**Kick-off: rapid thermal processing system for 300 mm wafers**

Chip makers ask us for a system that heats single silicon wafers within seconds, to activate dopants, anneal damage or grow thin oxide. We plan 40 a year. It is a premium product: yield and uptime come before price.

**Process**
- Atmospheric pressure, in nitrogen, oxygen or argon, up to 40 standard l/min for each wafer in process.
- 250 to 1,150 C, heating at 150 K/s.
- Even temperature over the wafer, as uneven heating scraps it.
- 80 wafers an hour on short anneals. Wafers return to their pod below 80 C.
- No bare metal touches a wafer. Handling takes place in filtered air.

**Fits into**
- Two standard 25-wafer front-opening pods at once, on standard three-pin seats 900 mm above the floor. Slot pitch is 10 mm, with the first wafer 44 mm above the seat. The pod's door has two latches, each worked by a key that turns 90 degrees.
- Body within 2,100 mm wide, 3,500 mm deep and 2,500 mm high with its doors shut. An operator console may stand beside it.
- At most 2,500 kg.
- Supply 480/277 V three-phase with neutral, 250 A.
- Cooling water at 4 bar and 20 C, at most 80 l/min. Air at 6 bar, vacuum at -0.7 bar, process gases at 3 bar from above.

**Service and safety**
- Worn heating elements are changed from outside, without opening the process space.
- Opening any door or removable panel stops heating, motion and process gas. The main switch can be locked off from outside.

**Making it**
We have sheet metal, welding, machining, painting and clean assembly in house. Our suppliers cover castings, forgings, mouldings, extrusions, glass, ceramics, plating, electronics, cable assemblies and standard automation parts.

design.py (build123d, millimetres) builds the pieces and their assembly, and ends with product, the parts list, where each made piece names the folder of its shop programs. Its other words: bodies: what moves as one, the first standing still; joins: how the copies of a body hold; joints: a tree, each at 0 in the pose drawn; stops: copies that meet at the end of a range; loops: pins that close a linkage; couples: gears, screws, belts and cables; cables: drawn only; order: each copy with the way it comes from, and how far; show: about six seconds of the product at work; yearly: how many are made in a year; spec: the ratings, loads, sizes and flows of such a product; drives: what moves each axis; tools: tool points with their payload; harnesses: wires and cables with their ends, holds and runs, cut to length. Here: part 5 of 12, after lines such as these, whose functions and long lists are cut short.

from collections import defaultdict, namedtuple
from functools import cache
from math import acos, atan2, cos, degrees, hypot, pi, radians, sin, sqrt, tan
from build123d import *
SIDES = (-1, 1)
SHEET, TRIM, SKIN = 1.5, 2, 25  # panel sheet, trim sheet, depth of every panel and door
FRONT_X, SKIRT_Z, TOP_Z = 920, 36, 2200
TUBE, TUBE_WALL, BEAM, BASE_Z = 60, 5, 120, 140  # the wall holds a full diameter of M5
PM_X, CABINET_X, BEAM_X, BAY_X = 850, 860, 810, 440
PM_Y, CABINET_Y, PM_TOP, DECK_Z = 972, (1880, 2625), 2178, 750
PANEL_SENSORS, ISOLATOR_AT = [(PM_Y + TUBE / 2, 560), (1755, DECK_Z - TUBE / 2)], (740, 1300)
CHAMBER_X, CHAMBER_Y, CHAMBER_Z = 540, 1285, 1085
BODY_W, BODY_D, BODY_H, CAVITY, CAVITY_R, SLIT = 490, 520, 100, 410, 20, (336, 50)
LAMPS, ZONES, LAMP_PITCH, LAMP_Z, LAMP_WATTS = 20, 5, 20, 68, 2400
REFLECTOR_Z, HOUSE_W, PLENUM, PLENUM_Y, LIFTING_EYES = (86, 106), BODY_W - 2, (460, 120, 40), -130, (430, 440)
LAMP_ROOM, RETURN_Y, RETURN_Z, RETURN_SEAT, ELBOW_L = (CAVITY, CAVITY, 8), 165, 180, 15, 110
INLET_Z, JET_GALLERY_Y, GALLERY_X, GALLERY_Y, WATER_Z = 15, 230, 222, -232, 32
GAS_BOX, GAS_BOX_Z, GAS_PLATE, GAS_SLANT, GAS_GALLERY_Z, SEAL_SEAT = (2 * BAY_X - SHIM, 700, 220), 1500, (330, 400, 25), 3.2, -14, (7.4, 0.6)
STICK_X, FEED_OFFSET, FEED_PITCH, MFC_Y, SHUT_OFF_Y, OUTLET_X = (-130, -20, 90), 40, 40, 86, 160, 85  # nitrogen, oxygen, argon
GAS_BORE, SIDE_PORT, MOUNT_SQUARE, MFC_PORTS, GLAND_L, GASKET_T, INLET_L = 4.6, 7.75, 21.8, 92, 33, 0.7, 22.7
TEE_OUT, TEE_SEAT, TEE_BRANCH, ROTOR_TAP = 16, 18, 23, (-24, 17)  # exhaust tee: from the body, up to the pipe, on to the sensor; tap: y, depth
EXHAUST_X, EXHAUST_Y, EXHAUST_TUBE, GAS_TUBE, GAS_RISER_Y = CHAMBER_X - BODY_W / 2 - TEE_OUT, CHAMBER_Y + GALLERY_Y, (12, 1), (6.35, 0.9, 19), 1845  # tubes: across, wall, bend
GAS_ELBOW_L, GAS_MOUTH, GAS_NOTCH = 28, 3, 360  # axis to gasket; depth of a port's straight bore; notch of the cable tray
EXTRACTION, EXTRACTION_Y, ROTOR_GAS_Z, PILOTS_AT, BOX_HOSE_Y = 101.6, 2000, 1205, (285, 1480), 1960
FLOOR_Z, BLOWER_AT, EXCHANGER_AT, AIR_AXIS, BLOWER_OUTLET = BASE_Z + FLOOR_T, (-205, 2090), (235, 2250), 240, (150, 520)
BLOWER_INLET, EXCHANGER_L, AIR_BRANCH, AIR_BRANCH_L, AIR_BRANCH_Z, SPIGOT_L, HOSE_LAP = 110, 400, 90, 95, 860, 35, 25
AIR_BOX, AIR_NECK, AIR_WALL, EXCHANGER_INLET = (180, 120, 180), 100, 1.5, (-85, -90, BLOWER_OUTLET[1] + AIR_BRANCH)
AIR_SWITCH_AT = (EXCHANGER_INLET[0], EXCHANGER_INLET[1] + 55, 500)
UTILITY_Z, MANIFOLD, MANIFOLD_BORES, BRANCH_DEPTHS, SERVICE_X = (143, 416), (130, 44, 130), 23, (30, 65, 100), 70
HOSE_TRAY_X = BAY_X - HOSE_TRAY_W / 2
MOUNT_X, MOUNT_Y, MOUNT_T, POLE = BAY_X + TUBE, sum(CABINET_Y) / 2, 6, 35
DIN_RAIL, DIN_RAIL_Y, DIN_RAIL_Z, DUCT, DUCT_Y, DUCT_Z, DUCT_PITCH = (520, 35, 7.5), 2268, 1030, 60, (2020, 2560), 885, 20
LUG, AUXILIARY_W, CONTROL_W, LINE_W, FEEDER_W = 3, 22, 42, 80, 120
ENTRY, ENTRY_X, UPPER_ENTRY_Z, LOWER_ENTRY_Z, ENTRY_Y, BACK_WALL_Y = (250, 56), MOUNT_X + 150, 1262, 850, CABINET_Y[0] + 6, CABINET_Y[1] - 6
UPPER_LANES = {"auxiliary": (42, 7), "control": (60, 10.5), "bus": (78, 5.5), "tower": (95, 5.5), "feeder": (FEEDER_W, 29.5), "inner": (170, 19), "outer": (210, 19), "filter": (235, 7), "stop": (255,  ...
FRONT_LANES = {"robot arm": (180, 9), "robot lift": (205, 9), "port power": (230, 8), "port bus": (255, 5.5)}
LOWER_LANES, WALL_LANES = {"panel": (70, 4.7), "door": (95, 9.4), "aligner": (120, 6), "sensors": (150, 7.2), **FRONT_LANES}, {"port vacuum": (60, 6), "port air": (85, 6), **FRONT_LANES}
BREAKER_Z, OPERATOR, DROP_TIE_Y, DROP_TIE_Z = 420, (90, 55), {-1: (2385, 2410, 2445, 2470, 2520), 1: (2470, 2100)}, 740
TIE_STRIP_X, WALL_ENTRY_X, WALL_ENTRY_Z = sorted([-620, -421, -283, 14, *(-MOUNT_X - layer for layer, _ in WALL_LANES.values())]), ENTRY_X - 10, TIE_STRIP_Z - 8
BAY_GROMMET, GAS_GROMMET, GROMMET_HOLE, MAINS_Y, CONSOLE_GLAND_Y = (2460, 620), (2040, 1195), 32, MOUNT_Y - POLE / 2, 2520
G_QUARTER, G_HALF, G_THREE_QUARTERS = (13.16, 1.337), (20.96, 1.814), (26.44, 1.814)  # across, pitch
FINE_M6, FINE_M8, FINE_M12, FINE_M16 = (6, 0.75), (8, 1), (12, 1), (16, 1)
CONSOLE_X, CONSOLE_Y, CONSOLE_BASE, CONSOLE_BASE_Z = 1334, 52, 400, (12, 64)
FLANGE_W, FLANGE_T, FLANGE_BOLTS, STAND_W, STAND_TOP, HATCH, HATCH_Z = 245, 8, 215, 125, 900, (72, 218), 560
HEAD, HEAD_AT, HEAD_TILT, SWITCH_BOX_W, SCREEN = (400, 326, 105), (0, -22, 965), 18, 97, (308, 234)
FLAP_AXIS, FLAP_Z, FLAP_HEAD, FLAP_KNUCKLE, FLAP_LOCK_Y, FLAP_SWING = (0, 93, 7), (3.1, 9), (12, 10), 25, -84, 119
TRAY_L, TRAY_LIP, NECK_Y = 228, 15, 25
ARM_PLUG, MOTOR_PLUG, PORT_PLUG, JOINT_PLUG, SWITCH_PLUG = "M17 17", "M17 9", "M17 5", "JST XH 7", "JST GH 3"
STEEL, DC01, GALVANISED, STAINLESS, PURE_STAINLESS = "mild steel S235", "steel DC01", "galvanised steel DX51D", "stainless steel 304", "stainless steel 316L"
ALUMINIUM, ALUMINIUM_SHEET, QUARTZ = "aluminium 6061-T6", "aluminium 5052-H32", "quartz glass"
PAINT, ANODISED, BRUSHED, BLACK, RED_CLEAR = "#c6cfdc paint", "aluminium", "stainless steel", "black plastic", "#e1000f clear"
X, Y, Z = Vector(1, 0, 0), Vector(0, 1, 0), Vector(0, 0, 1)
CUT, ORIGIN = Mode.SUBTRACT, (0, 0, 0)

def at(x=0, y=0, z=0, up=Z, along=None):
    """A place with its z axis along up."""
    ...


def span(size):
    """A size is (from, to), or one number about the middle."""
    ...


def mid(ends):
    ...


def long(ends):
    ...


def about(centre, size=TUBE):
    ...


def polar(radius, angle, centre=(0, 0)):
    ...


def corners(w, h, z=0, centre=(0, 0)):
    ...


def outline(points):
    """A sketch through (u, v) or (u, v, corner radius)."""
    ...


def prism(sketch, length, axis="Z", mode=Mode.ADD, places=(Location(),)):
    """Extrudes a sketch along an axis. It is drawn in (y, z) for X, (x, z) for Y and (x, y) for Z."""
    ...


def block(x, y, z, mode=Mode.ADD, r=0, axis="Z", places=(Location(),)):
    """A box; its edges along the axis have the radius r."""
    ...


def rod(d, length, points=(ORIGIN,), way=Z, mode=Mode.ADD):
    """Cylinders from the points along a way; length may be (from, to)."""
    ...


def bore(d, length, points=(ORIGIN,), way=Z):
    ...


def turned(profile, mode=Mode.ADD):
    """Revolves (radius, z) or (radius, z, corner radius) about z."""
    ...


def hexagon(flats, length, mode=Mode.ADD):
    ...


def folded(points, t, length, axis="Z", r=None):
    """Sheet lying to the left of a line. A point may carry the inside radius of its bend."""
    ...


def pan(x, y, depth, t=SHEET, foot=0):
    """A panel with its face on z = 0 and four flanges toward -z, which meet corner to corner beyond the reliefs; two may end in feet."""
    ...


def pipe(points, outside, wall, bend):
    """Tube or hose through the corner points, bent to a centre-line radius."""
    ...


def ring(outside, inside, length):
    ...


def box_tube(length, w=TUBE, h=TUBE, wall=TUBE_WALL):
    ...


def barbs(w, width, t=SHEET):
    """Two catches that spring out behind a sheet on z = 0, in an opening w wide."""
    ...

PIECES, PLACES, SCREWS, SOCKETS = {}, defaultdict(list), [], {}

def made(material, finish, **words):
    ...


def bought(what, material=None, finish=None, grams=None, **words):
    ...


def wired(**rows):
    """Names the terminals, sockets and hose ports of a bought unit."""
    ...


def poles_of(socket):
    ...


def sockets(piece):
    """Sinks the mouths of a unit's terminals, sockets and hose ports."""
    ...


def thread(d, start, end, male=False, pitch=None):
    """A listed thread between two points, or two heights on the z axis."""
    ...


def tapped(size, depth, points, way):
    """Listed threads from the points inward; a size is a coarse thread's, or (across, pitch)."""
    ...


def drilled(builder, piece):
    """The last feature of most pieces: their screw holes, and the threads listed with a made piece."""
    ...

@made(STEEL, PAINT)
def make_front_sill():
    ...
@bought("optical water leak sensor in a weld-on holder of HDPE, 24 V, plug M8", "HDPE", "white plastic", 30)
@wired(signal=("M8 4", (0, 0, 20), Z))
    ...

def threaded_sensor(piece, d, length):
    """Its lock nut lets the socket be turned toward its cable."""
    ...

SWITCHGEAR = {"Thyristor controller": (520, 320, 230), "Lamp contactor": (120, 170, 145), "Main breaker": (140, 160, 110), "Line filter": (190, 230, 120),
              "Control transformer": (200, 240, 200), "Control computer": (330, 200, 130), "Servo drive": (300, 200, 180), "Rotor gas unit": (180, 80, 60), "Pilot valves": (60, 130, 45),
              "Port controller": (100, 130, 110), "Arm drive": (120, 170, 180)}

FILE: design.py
def lug_points(piece):
    """Where a unit is screwed on: above and below it, and heavy ones at each corner."""
    w, h, _ = SWITCHGEAR[piece]
    return corners(w - 40, h + 20, LUG) if PIECES[piece]["grams"] > 25000 else [(0, end * (h / 2 + 10), LUG) for end in SIDES]


def lugs(builder, piece):
    """The last features of a unit that stands on z = 0: fixing lugs, terminals and screw holes."""
    block(30, 22, (-LUG, 0), r=4, places=[(x, y - 2 * y / abs(y), z) for x, y, z in lug_points(piece)])
    sockets(piece)
    drilled(builder, piece)


def fins(w, h, depth, count):
    block(w / count / 2, h, depth, CUT, places=GridLocations(w / count, 0, count - 1, 1).locations)


def clamp_screws(piece, face, *rows):
    """Wells in the front, over the screws of these terminals."""
    for socket in (SOCKETS[piece][row] for row in rows):
        bore(0.5 * socket.pitch, 5, [(pole.X, pole.Y - socket.out.Y * (2 + 0.35 * socket.pitch), face) for pole in poles_of(socket)], -Z)


def on_top(piece, kind, layer, *row, x=0):
    return kind, (x, SWITCHGEAR[piece][1] / 2, layer), Y, *row


def in_front(piece, kind, height, *row, x=0):
    return kind, (x, height, SWITCHGEAR[piece][2]), Z, *row


def beneath(piece, kind, layer, *row, x=0):
    return kind, (x, -SWITCHGEAR[piece][1] / 2, layer), -Y, *row


@bought("thyristor controller, 10 channels of 277 V 40 A, with fuses and heat sink", ALUMINIUM, "dark grey paint", 32000)
@wired(line=beneath("Thyristor controller", "ferrule", LINE_W, 3, POLE), control=beneath("Thyristor controller", "M12 5", CONTROL_W, 2, 360),
       **{loom: beneath("Thyristor controller", "ferrule", UPPER_LANES[loom][0], ZONES, 12) for loom in ("inner", "outer")})
def make_thyristor_controller():
    w, h, deep = SWITCHGEAR["Thyristor controller"]
    channels = GridLocations(w / (2 * ZONES + 1), 0, 2 * ZONES, 1).locations
    with BuildPart() as p:
        block(w, h, (0, deep), r=4, axis="Y")
        fins(w, h, (6, 32), 26)
        block(26, (10, 110), (deep, deep + 14), r=3, places=channels)  # fuse carriers
        block(120, (-110, -50), (deep - 2, deep), CUT, r=3)  # display
        lugs(p, "Thyristor controller")
    return p.part


@bought("contactor 3-pole 480 V 160 A, coil 24 V, with mirror contact", "PA6-GF30 V0", "grey plastic", 3600)
@wired(line=beneath("Lamp contactor", "ferrule", LINE_W, 3, POLE), load=on_top("Lamp contactor", "ferrule", LINE_W, 3, POLE), coil=beneath("Lamp contactor", "ferrule", 24, 4, 8))
def make_lamp_contactor():
    w, h, deep = SWITCHGEAR["Lamp contactor"]
    with BuildPart() as p:
        block(w, h, (0, 105), r=3)
        block(w, h - 60, (105, deep), r=6)
        block(24, 12, (deep - 4, deep), CUT)  # shows the armature
        clamp_screws("Lamp contactor", 105, "line", "load")
        lugs(p, "Lamp contactor")
    return p.part


@bought("moulded-case circuit breaker and isolator, 4-pole 480 V 250 A, with shunt trip 24 V, terminal shrouds and cable operator", "PA6-GF30 V0", BLACK, 3300)
@wired(line=beneath("Main breaker", "ferrule", LINE_W, 4, POLE), load=on_top("Main breaker", "ferrule", LINE_W, 4, POLE), trip=on_top("Main breaker", "ferrule", 24, 2, 6, x=-58))
def make_main_breaker():
    w, h, deep = SWITCHGEAR["Main breaker"]
    with BuildPart() as p:
        block(w, h, (0, deep), r=3)
        block(OPERATOR[0], OPERATOR[0], (deep, deep + OPERATOR[1]), r=6)
        clamp_screws("Main breaker", deep, "line", "load")
        lugs(p, "Main breaker")
    return p.part


ISOLATOR = at(ISOLATOR_AT[0], BACK_WALL_Y, ISOLATOR_AT[1], Y, -X)
ISOLATOR_CABLE = [["frame", [ISOLATOR_AT[0], BACK_WALL_Y - 65, ISOLATOR_AT[1] - 60], [0, 0, -1]], ["frame", [ISOLATOR_AT[0], 2400, 880], [-0.1, -0.6, -0.8]],
                  ["frame", [MOUNT_X + SWITCHGEAR["Main breaker"][2] + OPERATOR[1] - 12, MAINS_Y, BREAKER_Z + OPERATOR[0] / 2], [0, 0, -1]]]


@bought("flange handle with push-pull cable for a 250 A breaker, takes three padlocks", "zinc", "#c8203c paint", 1400)
def make_isolator_handle():
    """Works the main breaker from outside, with the doors shut."""
    with BuildPart() as p:
        block(50, 200, (0, 14), r=6)
        block(30, 120, (-80, 0), r=2)
        block(26, 70, (0, 45), r=12, axis="X")
        prism([(-10, 30), (10, 30), (105, 62, 5), (100, 80, 5)], 16, "X")
        bore(8, span(26), [(0, y, 24) for y in (-22, 0, 22)], X)
        drilled(p, "Isolator handle")
    return p.part


@bought("line filter, three-phase and neutral, 480 V 250 A", GALVANISED, "zinc steel", 11000)
@wired(line=beneath("Line filter", "ferrule", LINE_W, 4, POLE), load=on_top("Line filter", "ferrule", LINE_W, 4, POLE))
def make_line_filter():
    w, h, deep = SWITCHGEAR["Line filter"]
    with BuildPart() as p:
        block(w, h, (0, LUG))
        block(w, h - 60, (0, deep), r=3, axis="Y")
        block(4 * POLE, h, (55, 105))
        clamp_screws("Line filter", 105, "line", "load")
        lugs(p, "Line filter")
    return p.part


@bought("control transformer 480 V to 230 V, 4 kVA, secondary earthed by a link", "electrical steel M400-50A", "dark grey paint", 38000)
@wired(windings=on_top("Control transformer", "ferrule", AUXILIARY_W, 5, 10, x=-70))
def make_control_transformer():
    w, h, deep = SWITCHGEAR["Control transformer"]
    with BuildPart() as p:
        block(w, h, (0, LUG))
        block(w, 130, (0, deep))  # core
        block(0.66 * w, h - 30, (35, deep - 35), r=30)  # windings
        block((-w / 2, -40), (0, h / 2), (LUG, 35))
        clamp_screws("Control transformer", 35, "windings")
        lugs(p, "Control transformer")
    return p.part


@bought("industrial computer with field bus, 24 V 90 W", ALUMINIUM, ANODISED, 6500)
@wired(supply=on_top("Control computer", "ferrule", CONTROL_W, 2, 6, x=-100), stations=on_top("Control computer", "RJ45", LINE_W + 2, x=105),
       drives=beneath("Control computer", "RJ45", LINE_W, x=60), console=beneath("Control computer", "RJ45", CONTROL_W, x=-120))
def make_control_computer():
    w, h, deep = SWITCHGEAR["Control computer"]
    with BuildPart() as p:
        block(w, h, (0, deep), r=4, axis="Y")
        fins(w, h, (deep - 22, deep), 22)
        lugs(p, "Control computer")
    return p.part


@bought("servo drive for the robot's lift, 230 V 400 W, safe torque off, with outlets that pass on mains, torque-off and bus", ALUMINIUM, "dark grey paint", 6800)
@wired(supply=on_top("Servo drive", "ferrule", AUXILIARY_W, 3, 8, x=-125), torque_off=on_top("Servo drive", "ferrule", 70, 2, 6, x=-125), bus=on_top("Servo drive", "RJ45", LINE_W, x=60),
       **{lane: on_top("Servo drive", kind, 160, x=80 - 35 * k) for k, (lane, kind) in enumerate(zip(list(FRONT_LANES)[1:], (MOTOR_PLUG, PORT_PLUG, "RJ45")))},
       arm_supply=beneath("Servo drive", "ferrule", 70, 5, 8, x=-115), arm_bus=beneath("Servo drive", "RJ45", 130, x=-115))
def make_servo_drive():
    w, h, deep = SWITCHGEAR["Servo drive"]
    with BuildPart() as p:
        block(w, h, (0, deep), r=3, axis="Y")
        fins(w - 100, h, (6, 40), 12)
        block(2, h, (deep - 2, deep), CUT, places=GridLocations(w / 6, 0, 5, 1).locations)
        lugs(p, "Servo drive")
    return p.part


@bought("four-axis servo drive 48 V 4 x 5 A with its own isolated supply, 230 V to 48 V 320 W, RS-485 encoder bus with 12 V, safe torque off", ALUMINIUM, "dark grey paint", 2600)
@wired(arm_supply=beneath("Arm drive", "ferrule", 70, 5, 8, x=20), arm_bus=beneath("Arm drive", "RJ45", 130, x=20), **{"robot arm": on_top("Arm drive", ARM_PLUG, 160)})
def make_arm_drive():
    w, h, deep = SWITCHGEAR["Arm drive"]
    with BuildPart() as p:
        block(w, h, (0, deep), r=3, axis="Y")
        fins(w - 20, h, (6, 40), 8)
        block(2, h, (deep - 2, deep), CUT, places=GridLocations(w / 4, 0, 3, 1).locations)
        lugs(p, "Arm drive")
    return p.part


@bought("load port controller, 230 V: bus node, servo stage 200 W with safe torque off, 24 V supply, 16 inputs, RS-485, tag reader, four 5/2 valves and a vacuum valve", ALUMINIUM, "dark grey paint", 1700)
@wired(**{"port power": (PORT_PLUG, (-18, 18, 0), -Z, 2, 26), "port bus": ("RJ45", (-18, -18, 0), -Z, 2, 26), "port air": ("fitting", (26, 18, 0), -Z, 2, 16), "port vacuum": ("fitting", (26, -18, 0), -Z, 2, 16)},
       door_valves=on_top("Port controller", "fitting", 22, 8, 7, x=15), door_inputs=on_top("Port controller", "M12 12", 50, x=15),
       shelf_valves=on_top("Port controller", "fitting", 70, 4, 7, x=-30), shelf_inputs=on_top("Port controller", "M12 12", 95, x=-30), motor=(MOTOR_PLUG, (-30, -65, 55), -Y),
       indicators=("M8 4", (-36, -2, 0), -Z), service=in_front("Port controller", "RJ45", -55, x=38))
def make_port_controller():
    w, h, deep = SWITCHGEAR["Port controller"]
    with BuildPart() as p:
        block(w, h, (0, deep), r=3, axis="Y")
        fins(w, h - 40, (deep - 8, deep), 10)
        lugs(p, "Port controller")
    return p.part


@bought("top-hat rail 35 x 7.5, 520 long", GALVANISED, "zinc steel")
def make_din_rail():
    length, w, high = DIN_RAIL
    with BuildPart() as p:
        folded([(-w / 2, high - 1), (-13.5, high - 1, 0.5), (-13.5, 0, 0.5), (13.5, 0, 0.5), (13.5, high - 1, 0.5), (w / 2, high - 1)], 1, length, "X")
        drilled(p, "Din rail")
    return p.part


SWITCHGEAR |= {"Distribution block": (5 * POLE, 120, 140), "Bus station": (100, 110, 105), "Branch breakers": (108, 86, 78), "Power supply": (70, 124, 130),
               "Blower starter": (45, 110, 115), "Terminal row": (96, 70, 56), "Safety relay": (54, 100, 115)}


def rail_unit(piece, shoulder, *rows, modules=1):
    """A housing that snaps on the top-hat rail, with its terminals' screws in the shoulders."""
    (w, h, deep), lip, high = SWITCHGEAR[piece], DIN_RAIL[1] / 2, DIN_RAIL[2]
    block(w, h, (high, shoulder))
    block(w, 0.52 * h, (shoulder, deep))
    prism([(lip, high), (lip, high - 1), (lip - 0.6, high - 1), (lip + 0.4, 2), (lip + 1.5, 2), (lip + 1.5, high)], w - 10, "X", places=[Rot(0, 0, 0), Rot(0, 0, 180)])
    if modules > 1:
        block(0.8, h, (deep - 2, deep), CUT, places=GridLocations(w / modules, 0, modules - 1, 1).locations)
    clamp_screws(piece, shoulder, *rows)
    sockets(piece)


@bought("distribution block, 5-pole 480 V 250 A, shrouded; its copper earth pole is the main earth terminal", "PA6 V0", "grey plastic", 2300)
@wired(line=beneath("Distribution block", "ferrule", LINE_W, 5, POLE), taps=beneath("Distribution block", "ferrule", AUXILIARY_W, 5, 8), load=on_top("Distribution block", "ferrule", LINE_W, 5, POLE),
       returns=on_top("Distribution block", "ferrule", 48, 5, POLE), feeder=on_top("Distribution block", "ferrule", FEEDER_W, 5, POLE), bond=beneath("Distribution block", "ferrule", FEEDER_W, 1, POLE, x=-2 * POLE))
def make_distribution_block():
    with BuildPart() as p:
        rail_unit("Distribution block", 136, "line", "load", modules=5)
    return p.part


@bought("field bus station 24 V 10 W: digital, analogue and serial channels, terminals for the stop loop, safe inputs for what breaks it, safe outputs, an electronic fuse of 2.5 A on each outlet", "PC V0", "#d5d8d2 plastic", 650)
@wired(supply=beneath("Bus station", "ferrule", CONTROL_W, 26, 3.5), field=beneath("Bus station", "ferrule", 70, 24, 3.8), bus_in=beneath("Bus station", "RJ45", LINE_W + 2, 2, 70),
       coil=on_top("Bus station", "ferrule", 24, 16, 5), serial=on_top("Bus station", "ferrule", CONTROL_W, 16, 5), stop=on_top("Bus station", "ferrule", 62, 16, 5), bus=on_top("Bus station", "RJ45", 78),
       doors=in_front("Bus station", "ferrule", -14, 24, 3.8), signals=in_front("Bus station", "ferrule", 14, 16, 5))
def make_bus_station():
    with BuildPart() as p:
        rail_unit("Bus station", 92, modules=8)
    return p.part


@bought("three 2-pole circuit breakers on a comb: 480 V 10 A, 230 V 10 A and 6 A", "PA6 V0", "white plastic", 750)
@wired(poles=beneath("Branch breakers", "ferrule", AUXILIARY_W, 12, 8.5), outgoing=on_top("Branch breakers", "ferrule", 30, 2, 8.5))
def make_branch_breakers():
    with BuildPart() as p:
        rail_unit("Branch breakers", 55, "poles", "outgoing", modules=3)
        block(30, (2, 10), (76, 88), r=2, axis="X", places=GridLocations(36, 0, 3, 1).locations)  # toggles
    return p.part


@bought("switch-mode power supply 230 V to 24 V 20 A, rail mounted", ALUMINIUM_SHEET, ANODISED, 1200)
@wired(line=on_top("Power supply", "ferrule", 30, 3, 8.5), output=beneath("Power supply", "ferrule", CONTROL_W, 4, 7))
def make_power_supply():
    with BuildPart() as p:
        rail_unit("Power supply", 124, "line", "output")
        fins(60, 124, (65, 110), 6)
    return p.part


@bought("motor starter with breaker, overload and auxiliary contact, 480 V 2.2 kW, coil 24 V", "PA6 V0", "grey plastic", 800)
@wired(power=beneath("Blower starter", "ferrule", AUXILIARY_W, 6, 7), coil=beneath("Blower starter", "ferrule", CONTROL_W, 4, 6))
def make_blower_starter():
    with BuildPart() as p:
        rail_unit("Blower starter", 70, "power")
        rod(28, (115, 119))
        block(7, 28, (119, 130), r=2)
    return p.part


@bought("row of 16 two-tier terminals 4 mm2, 230 V and 24 V, five with fuses 5 x 20 (6.3 A, 6.3 A, 5 A, 2 A, 2 A), with bridges and end stops", "PA6 V0", "grey plastic", 280)
@wired(mains=beneath("Terminal row", "ferrule", AUXILIARY_W, 16, 5.6), low=beneath("Terminal row", "ferrule", CONTROL_W, 16, 5.6), outgoing=on_top("Terminal row", "ferrule", AUXILIARY_W, 16, 5.6))
def make_terminal_row():
    with BuildPart() as p:
        rail_unit("Terminal row", 52, "low", modules=16)
        block(5, 32, (56, 72), r=3, axis="X", places=GridLocations(12, 0, 5, 1).locations)  # fuse levers
    return p.part


@bought("two-channel safety relay 24 V 3 W with cross-fault and contactor monitoring, four enabling paths, fault contact, monitored start", "PA6 V0", "#e3c21c plastic", 300)
@wired(loop=beneath("Safety relay", "ferrule", CONTROL_W, 14, 3.6))
def make_safety_relay():
    with BuildPart() as p:
        rail_unit("Safety relay", 85, "loop", modules=2)
    return p.part


DUCT_SLOTS = range(DUCT_Y[0] + DUCT_PITCH, DUCT_Y[1], DUCT_PITCH)


@bought("self-adhesive slotted wiring duct 60 x 60 x 540 with hinged cover", "PVC", "grey plastic")
def make_wiring_duct():
    with BuildPart() as p:
        block(long(DUCT_Y), DUCT, (0, DUCT), r=2, axis="X")
        block(long(DUCT_Y), DUCT - 3, (1.5, DUCT - 1.5), CUT)
        block(14, DUCT, (6, DUCT - 6), CUT, places=[(y - mid(DUCT_Y), 0) for y in DUCT_SLOTS])
    return p.part


def cable_entry(lanes, middle=ENTRY_X):
    """Its x runs outward from the mounting plate."""
    with BuildPart() as p:
        block(ENTRY[0] + 16, ENTRY[1] + 16, (0, 5), r=6)
        block(*ENTRY, (-7, 0), r=4)
        barbs(ENTRY[0], 30)
        for layer, d in lanes.values():
            bore(d, (-7, 5), [(MOUNT_X + layer - middle, 0, 0)])
    return p.part


@bought("split snap-in cable entry frame 250 x 56 with nine gripping inserts", "PA6 V0", BLACK, 190)
def make_upper_cable_entry():
    return cable_entry(UPPER_LANES)


@bought("split snap-in cable entry frame 250 x 56 with eight gripping inserts", "PA6 V0", BLACK, 190)
def make_lower_cable_entry():
    return cable_entry(LOWER_LANES)


@bought("split snap-in cable entry frame 250 x 56 with six sealing inserts", "PA6 V0", BLACK, 190)
def make_wall_cable_entry():
    return cable_entry(WALL_LANES, WALL_ENTRY_X)


def snap_bush(t):
    r = GROMMET_HOLE / 2
    with BuildPart() as p:
        turned([(r - 2, 2, 1.5), (r - 2, -t - 5), (r - 0.6, -t - 5), (r + 0.5, -t), (r, -t), (r, 0), (r + 3, 0), (r + 3, 2, 1.5)])
    return p.part


@bought("snap bush for a 32 hole in 6 mm plate", "PA6", BLACK, 3)
def make_plate_grommet():
    return snap_bush(MOUNT_T)


@bought("snap bush for a 32 hole in 2 mm sheet", "PA6", BLACK, 3)
def make_box_grommet():
    return snap_bush(TRIM)


def cable_gland(size, flats, cable):
    with BuildPart() as p:
        rod(size, (-14, 0))
        hexagon(flats, (0, 6))
        turned([(0, 6), (flats / 2, 6), (flats / 2, 14 + size / 3, size / 6), (0, 14 + size / 3)])
        bore(cable, (-14, 14 + size / 3))
    return p.part


@bought("cable gland M63x1.5 for 36 to 44", "brass C360", "nickel", 380, threads=[thread(63, 0, -14, True, 1.5)])
def make_mains_gland():
    return cable_gland(63, 68, 38.5)


@bought("lock nut M63x1.5", "brass C360", "nickel", 45, threads=[thread(63, 0, 6, pitch=1.5)])
def make_gland_nut():
    with BuildPart() as p:
        hexagon(70, (0, 6))
        bore(63, 6)
    return p.part


@bought("cable gland M25x1.5 with split insert", "brass C360", "nickel", 60, threads=[thread(25, 0, -14, True, 1.5)])
def make_console_gland():
    return cable_gland(25, 29, 10)


@bought("centrifugal blower 480 V 2.2 kW, 600 m3/h at 5 kPa", "aluminium A356", "grey paint", 36000)
@wired(motor=("ferrule", (0, 290, AIR_AXIS + 112), Y, 4, 8))
def make_lamp_blower():
    axis, (x, top) = [(0, 0, AIR_AXIS)], BLOWER_OUTLET
    with BuildPart() as p:
        block(260, (-60, 300), (0, 6))
        block(160, (70, 280), (6, 170))
        rod(420, span(120), axis, Y)
        rod(180, (60, 330), axis, Y)
        rod(125, (-BLOWER_INLET, -60), axis, Y)
        rod(100, (AIR_AXIS, top), [(x, 0, 0)])
        bore(119, (-BLOWER_INLET, 0), axis, Y)
        bore(410, span(110), axis, Y)
        bore(94, (AIR_AXIS, top), [(x, 0, 0)])
        block(90, (200, 290), (AIR_AXIS + 70, AIR_AXIS + 135), r=8)  # terminal box
        sockets("Lamp blower")
        drilled(p, "Lamp blower")
    return p.part


@bought("air to water heat exchanger 12 kW in a casing, inlet 100 on top with a sensor boss, outlet 125", STAINLESS, BRUSHED, 26000, threads=tapped(FINE_M12, 8, [AIR_SWITCH_AT], -Y))
@wired(water=("fitting", (0, 175, 475), Z, 2, 180))
def make_heat_exchanger():
    x, y, top = EXCHANGER_INLET
    with BuildPart() as p:
        block(340, 300, (0, 6))
        block(280, 300, (6, 440), r=8, axis="Y")
        block(210, (150, 190), (405, 440), r=5)  # its water header, over the tray
        rod(125, EXCHANGER_L / 2, [(0, 0, AIR_AXIS)], -Y)
        rod(100, (440, top), [(x, y, 0)])
        rod(22, 10, [AIR_SWITCH_AT], -Y)
        bore(119, EXCHANGER_L / 2, [(0, 0, AIR_AXIS)], -Y)
        bore(94, (AIR_AXIS, top), [(x, y, 0)])
        block(270, 290, (AIR_AXIS - 65, 430), CUT)
        bore(12, 20, [AIR_SWITCH_AT], -Y)
        rod(21, 35, poles_of(SOCKETS["Heat exchanger"]["water"]), -Z)
        sockets("Heat exchanger")
        drilled(p, "Heat exchanger")
    return p.part


@bought("air flow and temperature switch, opens under 400 m3/h or over 110 C, M12x1, 24 V 2 W", PURE_STAINLESS, BRUSHED, 150, threads=[thread(12, 0, -18, True, 1)])
@wired(signal=("M12 4", (0, 20, 38), Y))
def make_lamp_air_switch():
    """Stands where the whole loop's air is hottest, and stops the lamps."""
    return threaded_sensor("Lamp air switch", 24, 50)


AIR_HEADER = (BLOWER_AT[0] + BLOWER_OUTLET[0], BLOWER_AT[1], AIR_BRANCH_Z)
RETURN_HEADER = (EXCHANGER_AT[0] + EXCHANGER_INLET[0], EXCHANGER_AT[1] + EXCHANGER_INLET[1], AIR_BRANCH_Z + AIR_BRANCH)


AIR_BRANCHES = [(x, -AIR_BOX[1] / 2, z) for x, z, _ in corners(AIR_BRANCH, AIR_BRANCH)]
AIR_NECK_Z = (FLOOR_Z + BLOWER_OUTLET[1] - AIR_BRANCH_Z, -AIR_BOX[2] / 2)


@made(STAINLESS, BRUSHED)
def make_air_distributor():
    """Front, top and bottom of a welded header. One stands on the blower's outlet and one on the exchanger's inlet; a spigot for each lamp house."""
    w, y, z = AIR_BOX[0] - 2 * AIR_WALL, AIR_BOX[1] / 2, AIR_BOX[2] / 2
    with BuildPart() as p:
        folded([(y - AIR_WALL, z), (-y, z), (-y, -z), (y - AIR_WALL, -z)], AIR_WALL, w, "X")
        fillet(p.edges().filter_by(Axis.Z).group_by(Axis.Y)[-1], AIR_WALL + 0.5)
        bore(AIR_NECK - 6, AIR_WALL, [(0, 0, -z)])
        bore(55, AIR_WALL, AIR_BRANCHES, Y)
    return p.part


@made(STAINLESS, BRUSHED)
def make_distributor_back():
    """Back and sides of a header."""
    x, y = AIR_BOX[0] / 2, AIR_BOX[1] / 2
    with BuildPart() as p:
        folded([(x, -y), (x, y), (-x, y), (-x, -y)], AIR_WALL, AIR_BOX[2])
    return p.part


@made(STAINLESS, BRUSHED)
def make_distributor_neck():
    return ring(AIR_NECK, AIR_NECK - 4, long(AIR_NECK_Z))


@bought("pipe coupling 100 x 60, stainless band clamp with silicone liner and two bolts", STAINLESS, BRUSHED, 450)
def make_pipe_coupling():
    bars = [(side * 13, AIR_NECK / 2 + 9, 0) for side in SIDES]
    with BuildPart() as p:
        rod(AIR_NECK + 12, span(60))
        rod(14, span(60), bars)
        rod(6, span(52), [(0, bars[0][1] + 2, side * 16) for side in SIDES], X)
        bore(AIR_NECK, span(60))
    return p.part


def lamp_hose(side, level):
    """From the distributor to the plenum over (level 1) or under a chamber."""
    x, y = side * CHAMBER_X, CHAMBER_Y + PLENUM_Y
    spigot, run = (CHAMBER_Z + level * (REFLECTOR_Z[1] + PLENUM[2] + out) for out in (SPIGOT_L - HOSE_LAP, 124))
    branch_x, branch_z, turn = AIR_HEADER[0] + side * AIR_BRANCH / 2, AIR_BRANCH_Z + level * AIR_BRANCH / 2, 1680
    drop = [(branch_x, turn, branch_z)] if level > 0 else []
    return pipe([(x, y, spigot), (x, y, run), (x, turn, run), (branch_x, turn, run), *drop, (branch_x, AIR_HEADER[1] - AIR_BRANCH_L + HOSE_LAP, branch_z)], 64, 2, 90)


def return_hose(side, level):
    """From the elbow over (level 1) or under a chamber to the distributor on the exchanger."""
    x, y, z = side * (CHAMBER_X - ELBOW_L + HOSE_LAP), CHAMBER_Y + RETURN_Y, CHAMBER_Z + level * RETURN_Z
    branch_x, branch_z = RETURN_HEADER[0] + side * AIR_BRANCH / 2, RETURN_HEADER[2] + level * AIR_BRANCH / 2
    drop = [(branch_x, y, branch_z)] if level > 0 else []
    return pipe([(x, y, z), (branch_x, y, z), *drop, (branch_x, RETURN_HEADER[1] - AIR_BRANCH_L + HOSE_LAP, branch_z)], 64, 2, 90)


HOSE = ("silicone", "#b5482e rubber")


@bought("hot air hose 60 x 1700 with clamp cuffs", *HOSE)
def make_upper_left_air_hose():
    return lamp_hose(-1, 1)


@bought("hot air hose 60 x 1850 with clamp cuffs", *HOSE)
def make_upper_right_air_hose():
    return lamp_hose(1, 1)


@bought("hot air hose 60 x 1300 with clamp cuffs", *HOSE)
def make_lower_left_air_hose():
    return lamp_hose(-1, -1)


@bought("hot air hose 60 x 1400 with clamp cuffs", *HOSE)
def make_lower_right_air_hose():
    return lamp_hose(1, -1)


@bought("hot air hose 60 x 1400 with clamp cuffs", *HOSE)
def make_upper_left_return_hose():
    return return_hose(-1, 1)


@bought("hot air hose 60 x 1100 with clamp cuffs", *HOSE)
def make_upper_right_return_hose():
    return return_hose(1, 1)


@bought("hot air hose 60 x 1150 with clamp cuffs", *HOSE)
def make_lower_left_return_hose():
    return return_hose(-1, -1)


@bought("hot air hose 60 x 850 with clamp cuffs", *HOSE)
def make_lower_right_return_hose():
    return return_hose(1, -1)


@bought("hot air hose 125 x 750 with clamp cuffs", *HOSE)
def make_suction_hose():
    (x0, y0), (x1, y1), z, turn = EXCHANGER_AT, BLOWER_AT, FLOOR_Z + AIR_AXIS, 1800
    return pipe([(x0, y0 - EXCHANGER_L / 2 + HOSE_LAP, z), (x0, turn, z), (x1, turn, z), (x1, y1 - BLOWER_INLET + HOSE_LAP, z)], 130, 2.5, 170)


GAS_BOX_PLACE = at(0, CABINET_Y[0], GAS_BOX_Z, -Y)
GAS_PANEL = at(0, CABINET_Y[0] + TRIM + GAS_PLATE[2], GAS_BOX_Z, Y, -X)
GAS_OUTLETS = {side: (-side * OUTLET_X, -side * SHUT_OFF_Y, 0) for side in SIDES}
GAS_SUPPLIES = [(x + FEED_OFFSET, -FEED_PITCH - SIDE_PORT, 0) for x in STICK_X]
FEED_PARTS = {piece: [Pos(x, 0) * place for x in STICK_X] for piece, place in (("Gas hand valve", Pos(FEED_OFFSET, -FEED_PITCH)), ("Gas regulator", Pos(FEED_OFFSET, 0)), ("Gas filter", Rot(0, 0, 90)))}
FLOW_CONTROLLERS, SHUT_OFFS = ([Pos(x, 0) * Rot(0, 0, angle) * Pos(0, y) for x in STICK_X for angle in (0, 180)] for y in (MFC_Y, SHUT_OFF_Y))
Footprint = namedtuple("Footprint", "ports screws")
SURFACE_MOUNT = Footprint([(0, -SIDE_PORT, 0), ORIGIN], corners(MOUNT_SQUARE, MOUNT_SQUARE))
DOWN_PORT = Footprint([(0, end * MFC_PORTS / 2, 0) for end in SIDES], corners(MOUNT_SQUARE, MFC_PORTS))


GAS_SEATS = [(DOWN_PORT, FLOW_CONTROLLERS), (SURFACE_MOUNT, sum(FEED_PARTS.values(), SHUT_OFFS))]
GAS_PLATE_SCREWS = corners(GAS_PLATE[0] - 24, GAS_PLATE[1] - 24)
GAS_PORTS, GAS_SCREWS = ([(place * Pos(*point)).position for footprint, places in GAS_SEATS for place in places for point in footprint[k]] for k in (0, 1))
GAS_GALLERIES = {side: (-side * GAS_PLATE[0] / 2, -side * SHUT_OFF_Y, GAS_GALLERY_Z) for side in SIDES}
ROTOR_GAS_TAPS = [(x, ROTOR_TAP[0], 0) for x in STICK_X]
SUPPLY_X, SUPPLY_Z = [-x for x, _, _ in GAS_SUPPLIES], GAS_BOX_Z + GAS_SUPPLIES[0][1]


def gas_drillings():
    """Mouth, way, diameter and depth of each passage: two slanted holes meet between neighbours, and a gallery gathers each chamber's gases."""
    holes = [(Vector(x, y, -GAS_PLATE[2]), Z, GAS_BORE, GAS_PLATE[2]) for x, y, _ in GAS_SUPPLIES]
    for x in STICK_X:
        feed = x + FEED_OFFSET
        links = [((feed, -FEED_PITCH), (feed, -SIDE_PORT)), ((feed, 0), (x + SIDE_PORT, 0))]
        for side in SIDES:
            links += [((x, 0), (x, side * (MFC_Y - MFC_PORTS / 2))), ((x, side * (MFC_Y + MFC_PORTS / 2)), (x, side * (SHUT_OFF_Y - SIDE_PORT)))]
            holes.append((Vector(x, side * SHUT_OFF_Y), -Z, GAS_BORE, -GAS_GALLERY_Z))
        for link in links:
            for mouth, other in (map(Vector, link), map(Vector, link[::-1])):
                across = other - mouth
                holes.append((mouth - Z * SEAL_SEAT[1], (across.normalized() - Z).normalized(), GAS_SLANT, across.length / sqrt(2) + 1))
    holes += [(Vector(tap), -Z, GAS_BORE, ROTOR_TAP[1]) for tap in ROTOR_GAS_TAPS]
    for side, (x, y, z) in GAS_GALLERIES.items():
        holes.append((Vector(x, y, z), X * side, 8, 8))  # for its plug
        holes.append((Vector(x, y, z), X * side, 5, max(abs(stick - x) for stick in STICK_X) + 3))
        holes.append((Vector(GAS_OUTLETS[side]) - Z * GAS_PLATE[2], Z, GAS_BORE, GAS_PLATE[2] + z))
    return holes


@made(PURE_STAINLESS, "polished stainless steel", threads=tapped(4, 6.5, GAS_SCREWS, -Z) + tapped(6, 7, ROTOR_GAS_TAPS, -Z))
def make_gas_manifold():
    """One piece. Each gas passes hand valve, regulator and filter, then a flow controller and a shut-off valve for each chamber; the rotors' gas is tapped behind each filter, ahead of those."""
    with BuildPart() as p:
        block(*GAS_PLATE[:2], (-GAS_PLATE[2], 0))
        bore(*SEAL_SEAT, GAS_PORTS, -Z)  # for C-seals
        bore(GAS_BORE, GAS_MOUTH, GAS_PORTS, -Z)
        for mouth, way, d, depth in gas_drillings():
            drill = Plane(mouth, z_dir=way)
            revolve(drill.location * (Plane.XZ * outline([(0, 0), (d / 2, 0), (d / 2, depth), (0, depth + 0.3 * d)])), Axis(mouth, way), mode=CUT)
        drilled(p, "Gas manifold")
    return p.part


@bought("weld elbow to face seal 1/4 male, with gasket in its retainer", PURE_STAINLESS, BRUSHED, 55, threads=[thread(14.29, 10, GAS_ELBOW_L - 5.5, True, 1.411)])
def make_face_seal_elbow():
    """Its stub, along y, is welded to the manifold on the bench, before that is electropolished."""
    stub = CABINET_Y[0] + TRIM - GAS_RISER_Y
    with BuildPart() as p:
        block(16, 16, (-8, 10), r=1)
        rod(GAS_TUBE[0], stub, way=Y)
        rod(14.29, (10, GAS_ELBOW_L - 5.5))
        rod(12.2, GAS_ELBOW_L)
        bore(GAS_BORE, (-3, GAS_ELBOW_L))
        bore(4.5, stub, way=Y)
    return p.part


def gas_part(what, finish, grams, footprint=SURFACE_MOUNT):
    return bought(what + ", with its seals and captive fasteners", PURE_STAINLESS, finish, grams, threads=[thread(4, Vector(point), Vector(point) - Z * 5, True) for point in footprint.screws])


def gas_foot(footprint, length):
    """Base with four screws, and the passage from port to port."""
    (_, y0, _), (_, y1, _) = footprint.ports
    block(28.6, length, (0, 10), r=2)
    rod(4, (-5, 0), footprint.screws)
    rod(6.4, (10, 14), footprint.screws)
    bore(GAS_BORE, 5, footprint.ports)
    block(5, (y0 - 2.5, y1 + 2.5), (5, 8), CUT)


def surface_part(profile):
    with BuildPart() as p:
        turned([(0, 10), (11, 10), *profile])
        gas_foot(SURFACE_MOUNT, 28.6)
    return p.part


@gas_part("lockable diaphragm hand valve, surface mount 1.125", BRUSHED, 260)
def make_gas_hand_valve():
    return surface_part([(11, 48), (6, 48), (6, 58), (16, 58), (16, 76, 3), (0, 76)])


@gas_part("pressure regulator to 4 bar with transducer, surface mount 1.125", BRUSHED, 420)
def make_gas_regulator():
    return surface_part([(11, 24), (14, 28), (14, 80), (9, 84), (9, 104, 2), (0, 104)])


@gas_part("sintered gas filter 3 nm, surface mount 1.125", BRUSHED, 210)
def make_gas_filter():
    return surface_part([(11, 84, 4), (0, 84)])


@gas_part("air-operated diaphragm valve, normally shut, surface mount 1.125", "#2a56a8 paint", 240)
@wired(pilot=("fitting", (0, 0, 80), Z))
def make_gas_valve():
    return surface_part([(11, 30), (14, 30), (14, 72, 2), (5, 72), (5, 80), (2, 80), (2, 74), (0, 74)])


@gas_part("mass flow controller 50 slm, MFC down port, 24 V 5 W", BRUSHED, 1100, DOWN_PORT)
@wired(bus=("M8 4", (0, 0, 127), Z))
def make_flow_controller():
    with BuildPart() as p:
        block(28, 80, (10, 127), r=2)
        gas_foot(DOWN_PORT, 105)
        sockets("Flow controller")
    return p.part


@bought("weld gland, face seal 1/4 female", PURE_STAINLESS, BRUSHED, 40, threads=[thread(14.29, 12.7, 2, pitch=1.411)])
def make_face_seal_end():
    """Gland and nut, built about the tip of the bead."""
    with BuildPart() as p:
        hexagon(19.05, (-7.9, 12.7))
        bore(14.29, (-4.8, 12.7))
        turned([(0, -GLAND_L), (3.175, -GLAND_L), (3.175, -20), (4.45, -20), (4.45, -4.8), (5.7, -4.8), (5.7, -0.4), (4.5, -0.4), (4.1, 0), (3.75, 0), (3.35, -0.4), (0, -0.4)])
        bore(GAS_BORE, (-GLAND_L, 0))
    return p.part


@bought("face seal 1/4 gasket", PURE_STAINLESS, BRUSHED)
def make_face_seal_gasket():
    return ring(11.9, 5.6, GASKET_T)


GLAND_Y = CHAMBER_Y + BODY_D / 2 + INLET_L + GASKET_T


def gas_route(side):
    x, _, z = (GAS_PANEL * Pos(*GAS_OUTLETS[side])).position
    inlet_x, inlet_z, y = side * CHAMBER_X, CHAMBER_Z + INLET_Z, GAS_RISER_Y
    return [(x, y, z - GAS_ELBOW_L - GLAND_L), (x, y, inlet_z), (inlet_x, y, inlet_z), (inlet_x, GLAND_Y + GLAND_L, inlet_z)]


SUPPLY_BEAD_Z = PM_TOP + 8


@made(PURE_STAINLESS, BRUSHED)
def make_left_gas_line():
    return pipe(gas_route(-1), *GAS_TUBE)


@made(PURE_STAINLESS, BRUSHED)
def make_right_gas_line():
    return pipe(gas_route(1), *GAS_TUBE)


@made(PURE_STAINLESS, BRUSHED)
def make_supply_line():
    """Brings one gas from its face seal in the roof."""
    return ring(GAS_TUBE[0], GAS_TUBE[0] - 2 * GAS_TUBE[1], (SUPPLY_Z + GAS_ELBOW_L + GLAND_L, SUPPLY_BEAD_Z - GLAND_L))


@made(PURE_STAINLESS, BRUSHED)
def make_exhaust_pipe():
    return ring(EXHAUST_TUBE[0], EXHAUST_TUBE[0] - 2 * EXHAUST_TUBE[1], (TEE_SEAT, PM_TOP - CHAMBER_Z))


@made(STEEL, PAINT)
def make_extraction_duct():
    """Hangs in the roof and dips into the gas box."""
    return ring(EXTRACTION, EXTRACTION - 4, (GAS_BOX_Z + GAS_BOX[1] / 2 - 10, TOP_Z))


@bought("adapter from compression fitting 12 to KF16 flange", PURE_STAINLESS, BRUSHED, 60)
def make_exhaust_outlet():
    with BuildPart() as p:
        turned([(6, -16), (10, -16), (10, 13.66), (15, 15), (15, 18), (8.6, 18), (8.6, 15.5), (8, 15.5), (8, 8), (5, 4), (5, 0), (6, 0)])
    return p.part


ROTOR_OUTLETS = (160, (-34, -10))  # its block of fittings, which stands through the gas box's wall


@bought("flow control unit for rotor gas: three inlets with selector and check valves, two banks of 50 slm with four outlets, nitrogen to the pads normally open, fittings 6, 24 V 12 W", PURE_STAINLESS, BRUSHED, 3200)
@wired(outlets=("fitting", (0, mid(ROTOR_OUTLETS[1]), -10), -Z, 8, 20), inlets=("fitting", (0, 0, 60), Z, 3, 55), bus=("M8 4", (75, -25, 60), Z))
def make_rotor_gas_unit():
    """Feeds each rotor with its recipe's carrier gas at the regulators' 3 bar, whatever the flow controllers pass: 8 slm to the pads, up to 34 to a jet.
    The stop loop leaves it on, so it brakes the rotor before it sets it down; without current the rotor runs out afloat."""
    w, h, deep = SWITCHGEAR["Rotor gas unit"]
    with BuildPart() as p:
        block(w, h, (0, deep), r=4)
        block(*ROTOR_OUTLETS, (-10, 0), r=4)
        sockets("Rotor gas unit")
        drilled(p, "Rotor gas unit")
    return p.part


@bought("island of six 3/2 solenoid pilot valves, 24 V 4 W, field bus, fittings 4", "PA6-GF30", "grey plastic", 420)
@wired(air=beneath("Pilot valves", "fitting", 25), bus=("M8 4", (0, -50, 45), Z), **{f"pilot {k}": ("fitting", (15, 15 * k - 40, 45), Z) for k in range(1, 7)})
def make_pilot_valves():
    w, h, deep = SWITCHGEAR["Pilot valves"]
    with BuildPart() as p:
        block(w, h, (0, deep), r=2)
        block(w, 1, (deep - 15, deep), CUT, places=[(0, 15 * k - 32.5) for k in range(7)])
        sockets("Pilot valves")
        drilled(p, "Pilot valves")
    return p.part

@made(STAINLESS, BRUSHED)
def make_gas_box():
    """Its right side lies on a bay post, its left side on a shim."""
    w, h, deep = GAS_BOX
    with BuildPart() as p:
        pan((BAY_X - w, BAY_X), h, deep, TRIM)
        block(24, 48, (-TRIM, 0), CUT, r=4, places=[(-x, y + up * 10) for up, points in ((-1, GAS_OUTLETS.values()), (1, GAS_SUPPLIES)) for x, y, _ in points])
        block(ROTOR_OUTLETS[0] + 2, long(ROTOR_OUTLETS[1]) + 2, (-TRIM, 0), CUT, r=5, places=[(0, ROTOR_GAS_Z - GAS_BOX_Z + mid(ROTOR_OUTLETS[1]))])
        bore(EXTRACTION + 1, TRIM, [(0, h / 2, CABINET_Y[0] - EXTRACTION_Y)], -Y)
        bore(GROMMET_HOLE, TRIM, [(PILOTS_AT[0], -h / 2, CABINET_Y[0] - BOX_HOSE_Y)], Y)
        bore(GROMMET_HOLE, TRIM, [(BAY_X, GAS_GROMMET[1] - GAS_BOX_Z, CABINET_Y[0] - GAS_GROMMET[0])], -X)
        drilled(p, "Gas box")
    return p.part


@made(STAINLESS, BRUSHED)
def make_gas_box_lid():
    with BuildPart() as p:
        pan(GAS_BOX[0] - 2 * TRIM - 1, GAS_BOX[1] - 2 * TRIM, SKIN, TRIM)
        block(100, 6, (-TRIM, 0), CUT, places=[Pos(0, -280) * place for place in GridLocations(130, 20, 5, 2)])
        drilled(p, "Gas box lid")
    return p.part


@made(STAINLESS, BRUSHED)
def make_nut_strip():
    """Inside a flange of the gas box's lid."""
    with BuildPart() as p:
        block(630, 16, (0, 4), r=2)
        drilled(p, "Nut strip")
    return p.part


UTILITY_T = 6


@made(STEEL, PAINT, threads=tapped(G_HALF, UTILITY_T, [(side * SERVICE_X, 0, 0) for side in SIDES], Z))
def make_utility_panel():
    with BuildPart() as p:
        block(2 * (BAY_X + TUBE), long(UTILITY_Z), (0, UTILITY_T), r=3)
        block(2 * MANIFOLD_BORES + 38, 38, (0, UTILITY_T), CUT, r=19, places=[(side * HOSE_TRAY_X, 0) for side in SIDES])
        drilled(p, "Utility panel")
    return p.part


WATER_MAINS = [(side * MANIFOLD_BORES, 0, 0) for side in SIDES]
WATER_BRANCHES = [(x, MANIFOLD[1] / 2, -depth) for x, _, _ in WATER_MAINS for depth in BRANCH_DEPTHS]
FLOW_SWITCH_H, WATCHED = 70, {-1: ("lower", "upper"), 1: ("lower", "upper", "exchanger")}


@made(STAINLESS, BRUSHED, threads=tapped(G_THREE_QUARTERS, 16, WATER_MAINS, -Z) + tapped(G_QUARTER, 10, WATER_BRANCHES, -Y))
def make_water_manifold():
    """Supply (outboard) and return of one chamber, through the utility panel; three branches rise from each."""
    with BuildPart() as p:
        block(*MANIFOLD[:2], (-MANIFOLD[2], 0))
        bore(18, BRANCH_DEPTHS[-1] + 8, WATER_MAINS, -Z)
        bore(11.8, MANIFOLD[1] / 2, WATER_BRANCHES, -Y)
        drilled(p, "Water manifold")
    return p.part


@bought("in-line flow switch for water, G1/4, opens under 9.5 l/min, 24 V 2 W", PURE_STAINLESS, BRUSHED, 260, threads=[thread(G_QUARTER[0], 0, -8, True, G_QUARTER[1])])
@wired(signal=("M12 4", (0, 15, 40), Y))
def make_flow_switch():
    """One stands in the return of each half of a chamber, and one in that of the exchanger."""
    with BuildPart() as p:
        rod(G_QUARTER[0], (-8, 0))
        hexagon(19, (0, FLOW_SWITCH_H))
        block(26, 30, (12, FLOW_SWITCH_H - 12), r=5)
        bore(9, (-8, FLOW_SWITCH_H))
        bore(G_QUARTER[0], (FLOW_SWITCH_H - 10, FLOW_SWITCH_H))
        sockets("Flow switch")
    return p.part


INLET_THREAD = [thread(G_HALF[0], 0, -20, True, G_HALF[1])]


def service_unit(piece):
    """Its inlet stud stands out through the utility panel; bowl below, knob and outlets on top."""
    with BuildPart() as p:
        rod(G_HALF[0], (-20, 0))
        hexagon(27, (0, 10))
        block(64, 50, (10, 150), r=5)
        rod(44, (25, 110), [(0, 0, 50)], -Y)
        rod(34, (25, 65), [(0, 0, 50)], Y)
        bore(12, (-20, 10))
        sockets(piece)
    return p.part


@bought("air service unit G1/2: lockable dump valve, filter and regulator to 6 bar, four outlets", ALUMINIUM, "grey paint", 950, threads=INLET_THREAD)
@wired(outlets=("fitting", (0, 25, 135), Y, 4, 14))
def make_air_service_unit():
    return service_unit("Air service unit")


@bought("vacuum filter and regulator G1/2, -0.7 bar, two outlets", ALUMINIUM, "grey paint", 800, threads=INLET_THREAD)
@wired(outlets=("fitting", (0, 25, 135), Y, 2, 14))
def make_vacuum_regulator():
    return service_unit("Vacuum regulator")


# ---------------------------------------------------------------- console

BASE_SHEET, BASE_BEND, SOLE_T, STAND_WALL, TRAY_T = 3, 4, 4, 3, 3
HEAD_PLACE = Pos(HEAD_AT) * Rot(90 - HEAD_TILT, 0, 0)  # x across, y up the face, z out of it
NECK_PLATE, NECK_Z, WIRE_WAY = 5, -56, -68


def base_line():
    """Across the console's base, from the rear over the top and down the bevel."""
    y, high = CONSOLE_BASE / 2, long(CONSOLE_BASE_Z)
    return [(y, 0), (y, high), (28 - y, high), (-y, high - 16), (-y, 0)]


@made(STAINLESS, "chrome")
def make_console_base_cover():
    with BuildPart() as p:
        folded([(y, z, BASE_BEND) for y, z in base_line()], BASE_SHEET, CONSOLE_BASE - 2 * BASE_SHEET, "X")
        bore(60, long(CONSOLE_BASE_Z))  # cable way
        drilled(p, "Console base cover")
    return p.part


@made(STAINLESS, "chrome")
def make_console_base_side():
    with BuildPart() as p:
        prism([(y, z, BASE_SHEET + BASE_BEND if z else 0) for y, z in base_line()], BASE_SHEET)
    return p.part


@made(STAINLESS, BRUSHED)
def make_console_sole():
    with BuildPart() as p:
        side = CONSOLE_BASE - 2 * (BASE_SHEET + 1.5)  # room all round in the welded cover
        block(side, side, (0, SOLE_T))
        bore(60, SOLE_T)
        drilled(p, "Console sole")
    return p.part


@made(STEEL, "black paint")
def make_console_core():
    """Fills the base, so that the stand's bolts clamp through solid steel; with it the console bears 125 N at the stop button before it tips."""
    with BuildPart() as p:
        block(380, 330, (0, long(CONSOLE_BASE_Z) - SOLE_T - BASE_SHEET), r=15)
        bore(60, long(CONSOLE_BASE_Z))
        drilled(p, "Console core")
    return p.part


@bought("self-adhesive rubber pad 55 x 55 x 12", "rubber NBR", "black rubber", 45)
def make_console_pad():
    with BuildPart() as p:
        block(55, 55, (0, CONSOLE_BASE_Z[0]), r=3)
    return p.part


@made(STAINLESS, "chrome")
def make_stand_flange():
    with BuildPart() as p:
        block(FLANGE_W, FLANGE_W, (0, FLANGE_T), r=6)
        bore(60, FLANGE_T)
        drilled(p, "Stand flange")
    return p.part


@bought("ISO4032 M8")
def make_flange_nut():
    with BuildPart() as p:
        hexagon(13, (0, 6.8))
        bore(8, 6.8)
    return p.part


STAND_Z = CONSOLE_BASE_Z[1] + FLANGE_T
HATCH_CUT = (HATCH[0] - 14, HATCH[1] - 20)


@made(STAINLESS, "#55504e chrome")
def make_console_stand():
    with BuildPart() as p:
        box_tube((0, STAND_TOP - STAND_Z), STAND_W, STAND_W, STAND_WALL)
        block(HATCH_CUT[0], (-STAND_W, 0), HATCH_CUT[1], CUT, r=4, axis="Y", places=[(0, 0, HATCH_Z - STAND_Z)])
    return p.part


HATCH_UNIT = "snap-in service interface 72 x 218 with lockable flap"


@bought(HATCH_UNIT, "PC", BLACK, 170)
@wired(link=("RJ45", (0, 0, -30), -Z))
def make_service_frame():
    """Its well holds the network socket for a service computer; the lock's cam turns in under the well's lower rim."""
    top, socket = HATCH[1] / 2, [(0, 52, 0)]
    with BuildPart() as p:
        block(*HATCH, (0, 3), r=6)
        block(HATCH[0] - 4, (top - FLAP_HEAD[0], top), (0, FLAP_HEAD[1]))
        block(*HATCH_CUT, (-30, 0), r=4)
        block(HATCH_CUT[0] - 6, (FLAP_LOCK_Y - 9, FLAP_AXIS[1] - 8), (-12, 3), CUT, r=3)
        block(FLAP_KNUCKLE, about(FLAP_AXIS[1], 7), (0, FLAP_AXIS[2]))
        rod(7, span(FLAP_KNUCKLE), [FLAP_AXIS], X)
        rod(3, span(HATCH[0] - 4), [FLAP_AXIS], X)
        rod(42, (-12, -2), socket)
        block(12, 9, (-12, -2), CUT, places=socket)
        bore(27, (-6.1, -2.9), [(0, FLAP_LOCK_Y, 0)])
        barbs(HATCH_CUT[0], 100, STAND_WALL)
        sockets("Service frame")
    return p.part


@bought(HATCH_UNIT, "PC", BLACK, 70)
def make_service_flap():
    """Hinged along its top edge, it falls shut by its weight."""
    w, (_, y, z) = HATCH[0] - 2, FLAP_AXIS
    with BuildPart() as p:
        prism([(-w / 2, 1 - HATCH[1] / 2, 5), (w / 2, 1 - HATCH[1] / 2, 5), (w / 2, y - 3), (-w / 2, y - 3)], FLAP_Z)
        block(w, (y - 4, y), (z - 2, FLAP_Z[1]))
        rod(7, span(w), [FLAP_AXIS], X)
        block(FLAP_KNUCKLE + 0.4, (y - 4, y + 4), (0, 2 * z), CUT)
        bore(3.1, span(w), [FLAP_AXIS], X)
        bore(12.1, FLAP_Z, [(0, FLAP_LOCK_Y, 0)])
    return p.part


@bought(HATCH_UNIT, STAINLESS, BRUSHED, 15)
def make_flap_strip():
    with BuildPart() as p:
        block(HATCH[0] - 4, 9, (0, 3), r=1.4, axis="X")
    return p.part


@bought(HATCH_UNIT, "zinc", "chrome", 15)
def make_flap_lock():
    """A key turns it by a quarter; shut, its cam points down."""
    back, face = FLAP_Z
    with BuildPart() as p:
        turned([(0, -6), (6, -6), (6, back - 2), (8, back - 2), (8, back), (6, back), (6, face), (11, face), (9, face + 4), (0, face + 4)])
        block(8, (-12.5, 0), (-6, -3), r=3)
        block(2, 10, (face + 1, face + 4), CUT)
    return p.part


@made(STAINLESS, BRUSHED)
def make_stand_cap():
    with BuildPart() as p:
        block(STAND_W, STAND_W, (0, NECK_PLATE), r=6)
        bore(36, NECK_PLATE, [(0, NECK_Y, 0)])
    return p.part


@made(STAINLESS, BRUSHED)
def make_console_neck():
    seat = Plane(Pos(0, -NECK_Y, -STAND_TOP - NECK_PLATE) * HEAD_PLACE * at(0, -TRAY_T - NECK_PLATE, 0, Y))
    with BuildPart() as p:
        box_tube((0, 80), 100, 50, STAND_WALL)
        split(bisect_by=seat, keep=Keep.BOTTOM)
    return p.part


def neck_plate(piece, w, h):
    with BuildPart() as p:
        block(w, h, (0, NECK_PLATE), r=6)
        bore(36, NECK_PLATE)
        drilled(p, piece)
    return p.part


@made(STAINLESS, BRUSHED)
def make_neck_plate():
    return neck_plate("Neck plate", 200, 84)


@made(STAINLESS, BRUSHED)
def make_nut_plate():
    return neck_plate("Nut plate", 180, 56)


@made(STAINLESS, BRUSHED)
def make_keyboard_tray():
    """It runs under the head, then falls as steeply as the head leans."""
    edge = polar(TRAY_L, 90 + 2 * HEAD_TILT, (0, 1))
    with BuildPart() as p:
        folded([(0, -HEAD[2] + 30), (0, 1), edge, polar(TRAY_LIP, 2 * HEAD_TILT, edge)], TRAY_T, (-HEAD[0] / 2 - SWITCH_BOX_W, HEAD[0] / 2), "X")
        block(220, (-TRAY_T, 0), (-HEAD[2] + 4, -HEAD[2] + 30))
        bore(36, TRAY_T, [(0, 0, NECK_Z)], -Y)
        drilled(p, "Keyboard tray")
    return p.part


@made(STAINLESS, BRUSHED)
def make_screen_housing():
    with BuildPart() as p:
        pan(*HEAD, TRIM)
        block(*SCREEN, (-TRIM, 0), CUT, r=1)
        bore(36, TRIM, [(0, -HEAD[1] / 2, NECK_Z)], Y)  # cable ways
        bore(30, TRIM, [(-HEAD[0] / 2, 0, WIRE_WAY)], X)
        drilled(p, "Screen housing")
    return p.part
